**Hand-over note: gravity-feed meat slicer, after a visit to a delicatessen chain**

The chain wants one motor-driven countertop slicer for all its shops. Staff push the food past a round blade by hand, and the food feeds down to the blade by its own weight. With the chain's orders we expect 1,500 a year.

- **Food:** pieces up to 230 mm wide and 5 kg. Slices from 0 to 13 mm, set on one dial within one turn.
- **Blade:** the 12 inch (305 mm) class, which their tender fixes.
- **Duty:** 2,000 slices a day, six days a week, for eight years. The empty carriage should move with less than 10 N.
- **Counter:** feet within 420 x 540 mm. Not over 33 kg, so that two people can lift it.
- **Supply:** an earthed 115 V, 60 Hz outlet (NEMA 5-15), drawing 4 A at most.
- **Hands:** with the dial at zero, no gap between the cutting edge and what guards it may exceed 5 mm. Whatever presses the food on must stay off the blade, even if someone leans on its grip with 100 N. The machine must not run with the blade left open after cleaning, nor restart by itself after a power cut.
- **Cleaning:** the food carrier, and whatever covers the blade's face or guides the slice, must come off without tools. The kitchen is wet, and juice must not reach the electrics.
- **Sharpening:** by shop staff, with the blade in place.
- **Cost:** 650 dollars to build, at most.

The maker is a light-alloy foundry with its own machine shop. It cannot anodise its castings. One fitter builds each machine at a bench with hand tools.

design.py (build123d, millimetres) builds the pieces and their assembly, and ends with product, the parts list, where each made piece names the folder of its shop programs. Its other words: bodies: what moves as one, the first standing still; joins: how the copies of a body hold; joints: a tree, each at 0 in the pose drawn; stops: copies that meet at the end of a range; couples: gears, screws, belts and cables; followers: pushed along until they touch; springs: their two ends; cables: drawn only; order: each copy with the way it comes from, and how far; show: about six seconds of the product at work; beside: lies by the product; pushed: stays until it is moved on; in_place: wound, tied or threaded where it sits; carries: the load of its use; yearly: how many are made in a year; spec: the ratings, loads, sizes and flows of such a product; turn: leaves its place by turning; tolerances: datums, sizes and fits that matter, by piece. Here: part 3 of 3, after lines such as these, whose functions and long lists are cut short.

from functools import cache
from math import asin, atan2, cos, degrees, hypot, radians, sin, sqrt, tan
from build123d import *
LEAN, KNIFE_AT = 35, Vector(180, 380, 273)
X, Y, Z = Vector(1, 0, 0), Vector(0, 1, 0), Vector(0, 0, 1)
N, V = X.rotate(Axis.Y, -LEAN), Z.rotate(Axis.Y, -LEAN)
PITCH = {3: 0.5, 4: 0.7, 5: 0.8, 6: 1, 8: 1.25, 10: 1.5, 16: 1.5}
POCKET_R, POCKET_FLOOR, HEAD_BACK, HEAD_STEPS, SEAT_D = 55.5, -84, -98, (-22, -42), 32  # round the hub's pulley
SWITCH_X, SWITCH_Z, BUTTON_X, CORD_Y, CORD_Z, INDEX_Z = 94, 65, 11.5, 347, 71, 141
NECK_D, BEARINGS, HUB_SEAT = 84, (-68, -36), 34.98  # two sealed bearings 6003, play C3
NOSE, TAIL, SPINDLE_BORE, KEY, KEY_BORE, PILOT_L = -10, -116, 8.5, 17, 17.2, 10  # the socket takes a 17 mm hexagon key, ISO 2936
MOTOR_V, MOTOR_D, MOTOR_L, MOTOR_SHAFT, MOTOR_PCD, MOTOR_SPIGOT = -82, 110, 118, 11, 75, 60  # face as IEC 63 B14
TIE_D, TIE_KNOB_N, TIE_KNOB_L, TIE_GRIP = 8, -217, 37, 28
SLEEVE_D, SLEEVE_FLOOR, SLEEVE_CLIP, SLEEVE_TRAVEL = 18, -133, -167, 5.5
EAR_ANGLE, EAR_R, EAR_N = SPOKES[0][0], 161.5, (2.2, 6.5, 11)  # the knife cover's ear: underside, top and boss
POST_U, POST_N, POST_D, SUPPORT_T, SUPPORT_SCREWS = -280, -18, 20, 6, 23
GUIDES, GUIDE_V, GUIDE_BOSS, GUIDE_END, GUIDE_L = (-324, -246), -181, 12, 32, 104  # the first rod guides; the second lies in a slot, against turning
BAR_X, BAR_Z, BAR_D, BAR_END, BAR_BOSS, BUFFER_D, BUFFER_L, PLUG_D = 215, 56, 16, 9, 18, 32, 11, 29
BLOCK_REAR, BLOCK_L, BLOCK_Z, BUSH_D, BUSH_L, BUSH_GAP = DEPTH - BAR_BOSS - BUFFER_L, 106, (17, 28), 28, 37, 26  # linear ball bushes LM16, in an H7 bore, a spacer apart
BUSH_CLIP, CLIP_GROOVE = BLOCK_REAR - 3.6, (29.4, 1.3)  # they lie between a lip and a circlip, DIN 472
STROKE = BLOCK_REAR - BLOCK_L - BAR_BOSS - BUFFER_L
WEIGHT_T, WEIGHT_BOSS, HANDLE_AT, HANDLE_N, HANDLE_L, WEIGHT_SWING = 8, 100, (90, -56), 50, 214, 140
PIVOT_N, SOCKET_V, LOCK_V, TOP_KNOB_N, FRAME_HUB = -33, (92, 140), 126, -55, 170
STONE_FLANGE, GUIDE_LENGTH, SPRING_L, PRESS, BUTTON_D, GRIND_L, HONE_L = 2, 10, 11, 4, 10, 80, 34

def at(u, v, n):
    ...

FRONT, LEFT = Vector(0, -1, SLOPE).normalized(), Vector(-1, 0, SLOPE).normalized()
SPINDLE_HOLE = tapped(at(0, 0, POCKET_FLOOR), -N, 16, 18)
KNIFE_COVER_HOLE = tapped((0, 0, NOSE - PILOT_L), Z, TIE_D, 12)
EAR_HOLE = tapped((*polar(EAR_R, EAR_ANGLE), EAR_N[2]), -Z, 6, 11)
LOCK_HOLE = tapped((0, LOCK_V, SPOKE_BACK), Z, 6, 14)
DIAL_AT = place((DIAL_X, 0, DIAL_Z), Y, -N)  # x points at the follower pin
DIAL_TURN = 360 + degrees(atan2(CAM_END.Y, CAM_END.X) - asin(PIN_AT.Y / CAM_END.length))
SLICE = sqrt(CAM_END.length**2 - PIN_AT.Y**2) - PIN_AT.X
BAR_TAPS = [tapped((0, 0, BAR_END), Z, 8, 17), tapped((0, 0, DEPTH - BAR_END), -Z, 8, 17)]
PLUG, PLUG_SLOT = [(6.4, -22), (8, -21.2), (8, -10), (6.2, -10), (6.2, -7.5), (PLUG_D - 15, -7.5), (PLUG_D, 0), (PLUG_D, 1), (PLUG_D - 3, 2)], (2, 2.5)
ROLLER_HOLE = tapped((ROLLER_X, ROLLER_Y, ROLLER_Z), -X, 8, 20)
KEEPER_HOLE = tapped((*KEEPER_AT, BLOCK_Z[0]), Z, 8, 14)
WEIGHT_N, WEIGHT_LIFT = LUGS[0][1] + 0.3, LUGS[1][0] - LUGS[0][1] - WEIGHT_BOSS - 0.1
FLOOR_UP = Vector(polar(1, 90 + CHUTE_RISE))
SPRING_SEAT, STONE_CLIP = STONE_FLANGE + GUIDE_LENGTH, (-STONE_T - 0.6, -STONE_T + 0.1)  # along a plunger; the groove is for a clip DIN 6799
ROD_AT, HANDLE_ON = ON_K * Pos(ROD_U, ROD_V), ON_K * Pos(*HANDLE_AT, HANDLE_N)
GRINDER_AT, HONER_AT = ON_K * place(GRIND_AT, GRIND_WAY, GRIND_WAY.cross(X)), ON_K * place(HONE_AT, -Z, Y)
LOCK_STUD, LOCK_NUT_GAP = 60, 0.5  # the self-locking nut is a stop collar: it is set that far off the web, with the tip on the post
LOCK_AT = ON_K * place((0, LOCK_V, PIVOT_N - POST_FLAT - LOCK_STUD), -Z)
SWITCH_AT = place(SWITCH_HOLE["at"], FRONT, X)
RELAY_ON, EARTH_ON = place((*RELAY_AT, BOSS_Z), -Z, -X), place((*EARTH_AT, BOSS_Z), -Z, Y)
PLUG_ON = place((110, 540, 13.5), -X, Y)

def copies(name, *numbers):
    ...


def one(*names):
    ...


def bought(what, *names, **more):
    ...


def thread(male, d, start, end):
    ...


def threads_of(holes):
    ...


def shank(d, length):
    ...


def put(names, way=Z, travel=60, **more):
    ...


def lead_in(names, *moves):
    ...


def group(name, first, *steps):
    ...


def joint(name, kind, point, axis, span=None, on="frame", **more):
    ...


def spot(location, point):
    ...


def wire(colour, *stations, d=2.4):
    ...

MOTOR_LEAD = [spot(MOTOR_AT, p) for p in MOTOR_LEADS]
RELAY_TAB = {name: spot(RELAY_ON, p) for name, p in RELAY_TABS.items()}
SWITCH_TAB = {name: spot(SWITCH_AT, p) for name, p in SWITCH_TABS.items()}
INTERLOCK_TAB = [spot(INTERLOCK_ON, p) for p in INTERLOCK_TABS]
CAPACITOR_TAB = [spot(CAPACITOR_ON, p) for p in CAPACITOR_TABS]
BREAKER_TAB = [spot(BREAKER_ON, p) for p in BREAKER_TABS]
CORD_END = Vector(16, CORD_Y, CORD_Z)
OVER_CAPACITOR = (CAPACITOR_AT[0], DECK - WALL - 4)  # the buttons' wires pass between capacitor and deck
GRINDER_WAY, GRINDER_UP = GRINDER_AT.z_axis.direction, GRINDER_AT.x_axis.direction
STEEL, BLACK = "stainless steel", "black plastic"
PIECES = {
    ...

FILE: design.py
    **bought("star knob 40, M8x16 stud", "Top knob", material="bakelite", finish=BLACK),
    **bought("star knob 40, M8x16 stud", "Top knob stud", material=STEEL, finish=STEEL, threads=shank(8, 16)),
    **bought("star knob 25, M6x60 stud", "Lock knob", material="bakelite", finish=BLACK),
    **bought("star knob 25, M6x60 stud", "Lock screw", material=STEEL, finish=STEEL, threads=shank(6, LOCK_STUD)),
    **bought("star knob 50, M10x28 stud", "Carriage knob", material="bakelite", finish=BLACK),
    **bought("star knob 50, M10x28 stud", "Carriage knob stud", material=STEEL, finish=STEEL, threads=shank(10, 28)),
    **bought("grinding wheel 45 x 6 x 8, grit 80", "Grinding stone", material="ceramic", finish="grey stone", grams=22),
    **bought("grinding wheel 45 x 6 x 8, grit 220", "Honing stone", material="ceramic", finish="grey stone", grams=22),

    **{name: {"bought": "twin push button 22 mm, start NO and stop NC, 10 A 250 V, IP66 boot", "material": "PC", "finish": finish} for name, finish in (
        ("Switch bezel", BLACK), ("Stop button", "#c8323c plastic"), ("Start button", "#6aa845 plastic"), ("Switch boot", "clear"), ("Switch contacts", BLACK))},
    **bought("power relay, 2 poles NO, 25 A, coil 115 V AC, flange mount", "Relay", finish=BLACK, grams=90),
    **bought("snap-action interlock switch with lever, 16 A 250 V, holes at 22.2 x 10.3", "Interlock switch", finish=BLACK, grams=8),
    **bought("motor run capacitor 25 uF 450 V, 40 x 94, tags, M8 stud", "Capacitor", finish="white plastic", grams=120, threads=shank(8, 10)),

    **bought("thermal circuit breaker, push to reset, 4 A 250 V, neck M10 x 0.75, tags", "Overload breaker", finish=BLACK, grams=20,
             threads=[{**shank(10, 9)[0], "pitch": 0.75}]),
    **bought("earth ring lug for an M4 screw, crimped, 0.8 mm2", "Earth terminal", material="copper", finish="tin"),
    **bought("threaded cord grip M16 x 1.5, strain relief for cord 7.8", "Cord grip", material="PA6", finish=BLACK, threads=shank(16, 9)),
    **bought("mains cord set SJT 18/3 with a moulded earthed NEMA 5-15P plug, 10 A", "Mains plug", material="PVC", finish=BLACK),
    **bought("mains cord set SJT 18/3 with a moulded earthed NEMA 5-15P plug, 10 A", "Mains plug pins", material="brass", finish="brass"),
}

for name, threads in {
    "Base": threads_of([SPINDLE_HOLE]), "Spindle": [thread(True, 16, Z * HEAD_BACK, Z * (POCKET_FLOOR + 1))],
    "Knife cover": threads_of([KNIFE_COVER_HOLE, EAR_HOLE]), "Tie rod": [thread(True, TIE_D, Z * (NOSE - PILOT_L - 5), Z * NOSE)],
    "Cover knob": [thread(True, 6, Z * (EAR_N[0] + 0.5), Z * (EAR_N[2] - 2))],
    "Ring guard": threads_of([LOCK_HOLE]), "Carriage block": threads_of([KEEPER_HOLE]), "Slide bar": threads_of(BAR_TAPS), "Plug": [thread(True, 8, Z * PLUG[0][1], Z * PLUG[2][1])],
}.items():
    PIECES[name]["threads"] = threads

product = {
    "name": "gravity-feed meat slicer",
    "yearly": 1500,
    "pieces": PIECES,
    "bodies": {  # knife cover, deflector, and the arm with its knob come off for washing, but count with what carries them
        "frame": one("Base"),
        "knife": [*one("Hub", "Knife", "Hub circlip", "Hub seal"), *copies("Hub bearing outer ring", 1, 2), *copies("Countersunk screw", 1, 2, 3)],
        "motor": one("Motor shaft", "Motor pulley", "Set screw, thread lock"),
        "tie": one("Tie rod", "Tie knob"),
        "sleeve": one("Tie sleeve", "Sleeve clip"),
        "dial": [*one("Dial", "Dial shaft", "Cam"), "Set screw, thread lock-2"],
        "gauge": [*one("Gauge plate", "Gauge support", "Gauge post", "Collar", "Slider", "Follower pin", "Long set screw"),
                  *copies("Slider bush", 1, 2), *copies("Plate washer", 1, 2), *copies("Plate bolt", 1, 2)],
        "carriage": [*one("Carriage block", "Roller washer", "Roller inner ring", "Roller screw", "Washer", "Thin nut", "Arm", "Carriage knob", "Carriage knob stud", "Chute", "Weight rod"),
                     *copies("Ball bush", 1, 2), "Bush spacer-1", "Bush circlip-1", "Long set screw-2", "Set screw, thread lock-3", *copies("Chute screw", 1, 2, 3, 4)],
        "roller": one("Roller"),
        "weight": [*one("End weight", "Handle", "Handle stud", "Glide"), *copies("Weight bush", 1, 2)],
        "lock": one("Lock knob", "Lock screw", "Lock screw nut"),
        "sharpener": [*one("Sharpener post", "Cross pin", "Sharpener frame", "Hood", "Top knob", "Top knob stud"), *copies("Plunger spring", 1, 2), *copies("Plunger bush", 1, 2)],
        "grind": one("Grinding plunger", "Stone clip"),
        "hone": ["Honing plunger-1", "Stone clip-2"],
        "grinding stone": one("Grinding stone", "Stone bush"),
        "honing stone": ["Honing stone-1", "Stone bush-2"],
        "start": one("Start button"),
        "stop": one("Stop button"),
    },
    "joins": [
        *[[f"Foot-{k}", f"Foot bolt-{k}", "overmould"] for k in (1, 2, 3, 4)],
        *[[*one(*pair), "overmould"] for pair in (("Tie knob", "Tie rod"), ("Dial", "Dial shaft"), ("Handle", "Handle stud"))],
        [*one("Gauge post", "Gauge support"), "weld"],
        ["Grinding stone-1", "Stone bush-1", "glue"], ["Honing stone-1", "Stone bush-2", "glue"],
        *[[copy, seat, "press"] for held, seat in (
            (copies("Hub bearing outer ring", 1, 2) + one("Hub seal"), "Hub-1"), (copies("Guide rod", 1, 2) + one("Dial bush", "Index pin"), "Base-1"),
            (copies("Slider bush", 1, 2) + one("Follower pin"), "Slider-1"), (one("Cross pin"), "Sharpener post-1"),
            (copies("Weight bush", 1, 2) + one("Glide"), "End weight-1"), (copies("Buffer", 1, 2), "Slide bar-1"), (one("Collar"), "Gauge post-1"),
            (copies("Plunger bush", 1, 2) + one("Sharpener post"), "Sharpener frame-1")) for copy in held],
    ],
    "joints": [
        joint("motor", "hinge", at(0, MOTOR_V, 0), N),
        joint("knife", "hinge", KNIFE_AT, N),
        joint("tie", "screw", at(0, 0, NOSE), -N, [0, PILOT_L / PITCH[TIE_D] * 360], pitch=PITCH[TIE_D], comes_out=True),
        joint("sleeve", "slide", at(0, 0, TAIL), -N, [0, SLEEVE_TRAVEL]),
        joint("dial", "hinge", DIAL_AT.position, -Y, [0, DIAL_TURN], holds_by=one("Wave washer", "Dial")),
        joint("gauge", "slide", at(POST_U, GUIDE_V, POST_N), -N, [0, SLICE]),
        joint("carriage", "slide", (BAR_X, BLOCK_REAR, BAR_Z), -Y, [0, STROKE]),
        joint("roller", "hinge", ROLLER_HOLE["at"], X, on="carriage"),
        joint("weight", "turn-slide", ROD_AT.position, -N, {"slide": [-WEIGHT_LIFT, 0], "turn": [0, WEIGHT_SWING]}, on="carriage", holds_by="hand", after={"carriage": STROKE}),
        joint("lock", "screw", LOCK_AT.position, -N, [0, 14 * 360], pitch=PITCH[6], comes_out=True),
        # lifted, the sharpener turns all round; it comes down only where the cross pin finds the socket's slot
        joint("sharpener", "turn-slide", at(0, 0, PIVOT_N), V, {"slide": [0, 45], "turn": [0, 180]}, comes_out=True, after={"lock": 720, "sharpener.slide": 30},
              holds_by=one("Lock screw", "Sharpener post")),
        joint("grind", "slide", GRINDER_AT.position, -GRINDER_WAY, [0, PRESS], on="sharpener"),
        joint("hone", "slide", HONER_AT.position, N, [0, PRESS], on="sharpener"),
        joint("grinding stone", "hinge", GRINDER_AT.position, GRINDER_WAY, on="grind"),
        joint("honing stone", "hinge", HONER_AT.position, N, on="hone"),
        joint("start", "slide", spot(SWITCH_AT, X * BUTTON_X), -FRONT, [0, 2.5]),
        joint("stop", "slide", spot(SWITCH_AT, -X * BUTTON_X), -FRONT, [0, 2.5]),
    ],
    "stops": [
        {"joint": "dial", "at": 0, "between": one("Cam", "Follower pin")},  # the groove's other end stops it at DIAL_TURN, with the gauge open
        {"joint": "carriage", "at": 0, "between": ["Carriage block-1", "Buffer-2"]},
        {"joint": "carriage", "at": STROKE, "between": ["Carriage block-1", "Buffer-1"]},
        {"joint": "weight.turn", "at": WEIGHT_SWING, "between": one("End weight", "Chute")},
        {"joint": "sleeve", "at": SLEEVE_TRAVEL, "between": one("Sleeve clip", "Base")},
        {"joint": "grind", "at": PRESS, "between": one("Grinding plunger", "Plunger bush")},
        {"joint": "hone", "at": PRESS, "between": ["Honing plunger-1", "Plunger bush-2"]},
    ],
    "couples": [{"follows": "knife", "drive": "motor", "between": one("Hub", "Motor pulley"), "belt": "Belt-1"}],
    "followers": [{"joint": "gauge", "between": one("Follower pin", "Cam"), "pushed": True}, {"joint": "sleeve", "between": one("Tie sleeve", "Tie knob"), "toward": 1}],
    "springs": [{"copy": "Sleeve spring-1", "from": ["frame", list(at(0, 0, TAIL))], "to": ["sleeve", list(at(0, 0, SLEEVE_FLOOR))]},
                *[{"copy": f"Plunger spring-{k}", "from": ["sharpener", list(spot(p, Z * SPRING_SEAT))], "to": [body, list(spot(p, Z * (SPRING_SEAT + SPRING_L)))]}
                  for k, p, body in ((1, GRINDER_AT, "grind"), (2, HONER_AT, "hone"))]],
    "cables": [  # the cord is 1.8 m long, and its cores end in push-on receptacles
        wire("black", (spot(PLUG_ON, Z * 46), -X), ((-25, 515, 30), Vector(-0.7, -0.6, 0.4)), ((-62, 420, 62), -Y), ((-8, CORD_Y, CORD_Z), X), (CORD_END, X), d=7.8),
        wire("black", (CORD_END, X), ((52, 300, 62), -Y), (BREAKER_TAB[0], -X)),
        wire("black", (BREAKER_TAB[1], X), (RELAY_TAB["23"], -Y)),
        wire("white", (CORD_END, X), ((42, 300, 52), -Y), ((70, 255, 50), -Y), (RELAY_TAB["A2"], -Y)),
        wire("green", (CORD_END, X), (spot(EARTH_ON, (15, 0, 1.65)), -Y)),
        wire("black", (RELAY_TAB["23"], Y), ((30, 200, 68), -Y), ((85, 75, 72), -Y), (SWITCH_TAB["stop in"], -Y)),
        wire("red", (SWITCH_TAB["stop out"], Y), ((100, *OVER_CAPACITOR), Y), ((140, 280, 56), Y), ((122, 315, 95), Z), (at(-58, -30, -116), V), (INTERLOCK_TAB[1], Y)),
        wire("red", (INTERLOCK_TAB[0], V), (at(-20, 42, -112), -Y), (at(-60, -20, -128), -V), ((112, 315, 95), -Z), ((104, 280, 68), -Y), (RELAY_TAB["13"], -Y)),
        wire("red", (RELAY_TAB["13"], Y), ((86, 238, 76), X), ((112, 200, 70), -Y), ((108, *OVER_CAPACITOR), -Y), (SWITCH_TAB["start in"], -Y)),
        wire("red", (SWITCH_TAB["start out"], Y), ((116, *OVER_CAPACITOR), Y), ((118, 200, 60), Y), (RELAY_TAB["A1"], -Y)),
        wire("red", (RELAY_TAB["14"], Y), (RELAY_TAB["A1"], -Y)),
        wire("black", (RELAY_TAB["24"], Y), (MOTOR_LEAD[0], Y)),
        wire("white", (MOTOR_LEAD[1], -Y), (RELAY_TAB["A2"], -Y)),
        wire("brown", (MOTOR_LEAD[2], -Y), ((116, 260, 42), -Y), ((60, 165, 42), -Y), (CAPACITOR_TAB[1], X)),
        wire("brown", (MOTOR_LEAD[3], -Y), ((110, 260, 44), -Y), ((50, 160, 42), -Y), (CAPACITOR_TAB[0], X)),
    ],
    "beside": one("Mains plug", "Mains plug pins"),
    "order": [
        {"put": one("Base")},
        group("slider", one("Slider"), put(["Slider bush-1"], -N), put(["Slider bush-2"], N), put(one("Follower pin"), -Y)),
        put(["@slider"], -Z, 150),
        put(copies("Guide rod", 1, 2), -N, 110),
        lead_in(one("Cam"), -Y * 5.5, -Z * 150), put(one("Dial bush", "Index pin"), -Y),
        group("dial", one("Dial shaft"), put(one("Dial"), -Y), put(one("Wave washer"), Y)),
        put(["@dial"], -Y),
        put(["Set screw, thread lock-2"], -Z, 100),
        group("post", one("Gauge post"), put(one("Gauge support"), V)),
        group("gauge plate", one("Gauge plate"), put(["@post"], -V), put(copies("Plate washer", 1, 2), -V), put(copies("Plate bolt", 1, 2), -V), put(one("Collar"), -V, 90)),
        put(["@gauge plate"], V, 100), put(one("Long set screw"), -N, 140),
        put(one("Switch bezel"), FRONT), put(one("Stop button", "Start button"), FRONT), put(one("Switch boot"), FRONT),
        lead_in(one("Switch contacts"), -FRONT * 20, -Z * 80),
        put(one("Relay", "Earth terminal"), -Z), *[put(copies(name, 5, 6, 7), -Z) for name in ("Spring washer", "Pan screw")], put(one("Cord grip"), LEFT),
        put(one("Interlock switch"), -Z, 250), lead_in(copies("Interlock screw, thread lock", 1, 2), -N * 17, -Z * 250),
        group("hub", one("Hub"), put(one("Hub bearing inner ring", "Hub bearing outer ring"), N), put(one("Bearing spacer"), N),
              put(["Hub bearing inner ring-2", "Hub bearing outer ring-2"], N), put(one("Hub circlip"), N), put(one("Spindle"), N, 120), put(one("Spindle collar"), -N)),
        put(["@hub"], N, 90),
        group("sleeve", one("Tie sleeve"), put(one("Sleeve spring"), N)), put(["@sleeve"], -N, 130), lead_in(one("Sleeve clip"), Y * 22, -Z * 220),
        group("motor", one("Motor"), put(one("Motor shaft"), N, 80), put(one("Motor mount"), N), put(copies("Motor screw, thread lock", 1, 2, 3, 4), N),
              put(one("Motor pulley"), N), put(one("Set screw, thread lock"), Y)),
        put(["@motor"], -Z, 220),
        put(copies("Mount washer", 1, 2), -N, 165), put(copies("Mount screw", 1, 2), -N, 180), put(copies("Jack screw", 1, 2), -V, 140),
        {"put": one("Belt"), "in_place": "wound"},  # an endless belt: it goes in with the hub, and the motor is hooked into it and drawn down
        put(one("Guard gasket"), N), put(one("Ring guard"), N), put(copies("Countersunk screw", 4, 5, 6, 7), N), put(one("Hub seal"), N),
        put(one("Knife"), N), put(copies("Countersunk screw", 1, 2, 3), N),
        group("knife cover", one("Knife cover"), put(one("Cover knob"), N)), put(["@knife cover"], N),
        group("tie rod", one("Tie rod"), put(one("Tie knob"), -N)), put(["@tie rod"], -N, 220),
        lead_in(one("Deflector"), -X * 9, FRONT * 30), put(copies("Deflector screw", 1, 2), FRONT, 20),
        group("block", one("Carriage block"), put(one("Ball bush"), Y, 116), put(one("Bush spacer"), Y, 80), put(["Ball bush-2"], Y), put(one("Bush circlip"), Y), put(one("Roller washer"), X),
              put(one("Roller inner ring", "Roller"), X), put(one("Roller screw"), X), put(["Long set screw-2"], -Z), put(one("Thin nut"), -Z)),
        put(["@block"], -Z, 120), put(copies("Buffer", 1, 2), -Z), put(one("Slide bar"), -Y, 470), put(["Plug-1"], -Y), put(["Plug-2"], Y),
        put(one("Track"), -Y, 450), put(copies("Countersunk screw", 8, 9, 10), -Z, 25),
        group("cover", one("Bottom cover"), put(one("Capacitor"), -X), put(["Thin nut-2"], X), put(one("Overload breaker")), put(one("Breaker nut"), -Z)),
        put(["@cover"], -Z), *[put(copies(name, 1, 2, 3, 4), -Z) for name in ("Spring washer", "Pan screw")],
        *[step for k in (1, 2, 3, 4) for step in (group(f"foot {k}", [f"Foot bolt-{k}"], put([f"Foot-{k}"], -Z)), put([f"@foot {k}"], -Z))],
        *[group(f"stone {k}", [f"Stone bush-{k}"], put(one(name), way)) for k, name, way in ((1, "Grinding stone", -GRINDER_WAY), (2, "Honing stone", N))],
        group("sharpener", one("Sharpener frame"), put(["Plunger bush-1"], -GRINDER_WAY), put(["Plunger bush-2"], -N), put(one("Sharpener post"), -V), put(one("Cross pin"), Y),
              put(one("Hood"), V), group("top knob", one("Top knob stud"), put(one("Top knob"), V)), put(["@top knob"], V),
              put(one("Plunger spring"), GRINDER_WAY), put(["Plunger spring-2"], -N), lead_in(["@stone 1"], -GRINDER_UP * 25, -V * 80), put(["@stone 2"], -V),
              put(one("Grinding plunger"), GRINDER_WAY, 100), put(one("Honing plunger"), -N), put(["Stone clip-1"], -GRINDER_UP), put(["Stone clip-2"], -V)),
        put(["@sharpener"], V, 70),
        group("lock", one("Lock screw"), put(one("Lock knob"), -N), put(one("Lock screw nut"), N)), put(["@lock"], -N),
        group("handle", one("Handle stud"), put(one("Handle"), N, 220)),
        group("weight", one("End weight"), put(one("Weight bush"), -N), put(["Weight bush-2"], N), put(one("Glide"), KNIFE_AT - at(*FLOOR_UP)), put(["@handle"], N)),
        group("chute", one("Chute"), put(one("Arm"), -V), put(copies("Chute screw", 1, 2, 3, 4), -V), put(["@weight"], V, 120), put(one("Weight rod"), N, 430),
              put(["Set screw, thread lock-3"], Y)),
        put(["@chute"], X, 300), put(one("Washer"), X),
        group("carriage knob", one("Carriage knob stud"), put(one("Carriage knob"), X)), put(["@carriage knob"], X),
        group("plug", one("Mains plug"), put(one("Mains plug pins"), X)), put(["@plug"]),
    ],
    "show": [
        {"move": {"carriage": STROKE, "weight.slide": -90}, "seconds": 1.2},
        {"move": {"dial": 180}, "seconds": 0.8},
        {"move": {"start": 2.5}, "seconds": 0.2},
        {"move": {"start": 0, "motor": 1800, "carriage": 0}, "seconds": 1},
        {"move": {"motor": 3600, "carriage": STROKE, "weight.slide": -82}, "seconds": 1},
        {"move": {"motor": 5400, "carriage": 0}, "seconds": 1},
        {"move": {"stop": 2.5, "dial": 0}, "seconds": 0.8},
    ],
    "tolerances": {"Hub": {"features": [{"at": [HUB_SEAT / 2, 0, BEARINGS[0] + 5], "size": "JS6"}]},
                   "Carriage block": {"features": [{"at": [BAR_X, BUSH_CLIP - BUSH_L, BAR_Z + BUSH_D / 2], "size": "H7"}]}},
    "carries": [{"on": one("Chute"), "newtons": 60}],
    "spec": {
        "volts": 115, "watts": 345, "rpm": 1650, "use": "kitchen, wet",
        "work": [{"drive": "dial", "by": "hand", "out": "gauge", "travel": 15, "newtons": 40}],
        "loads": [{"on": "Gauge plate-1", "newtons": 60, "way": list(-N), "at": list(at(-230, -50, 0))}],
    },
}
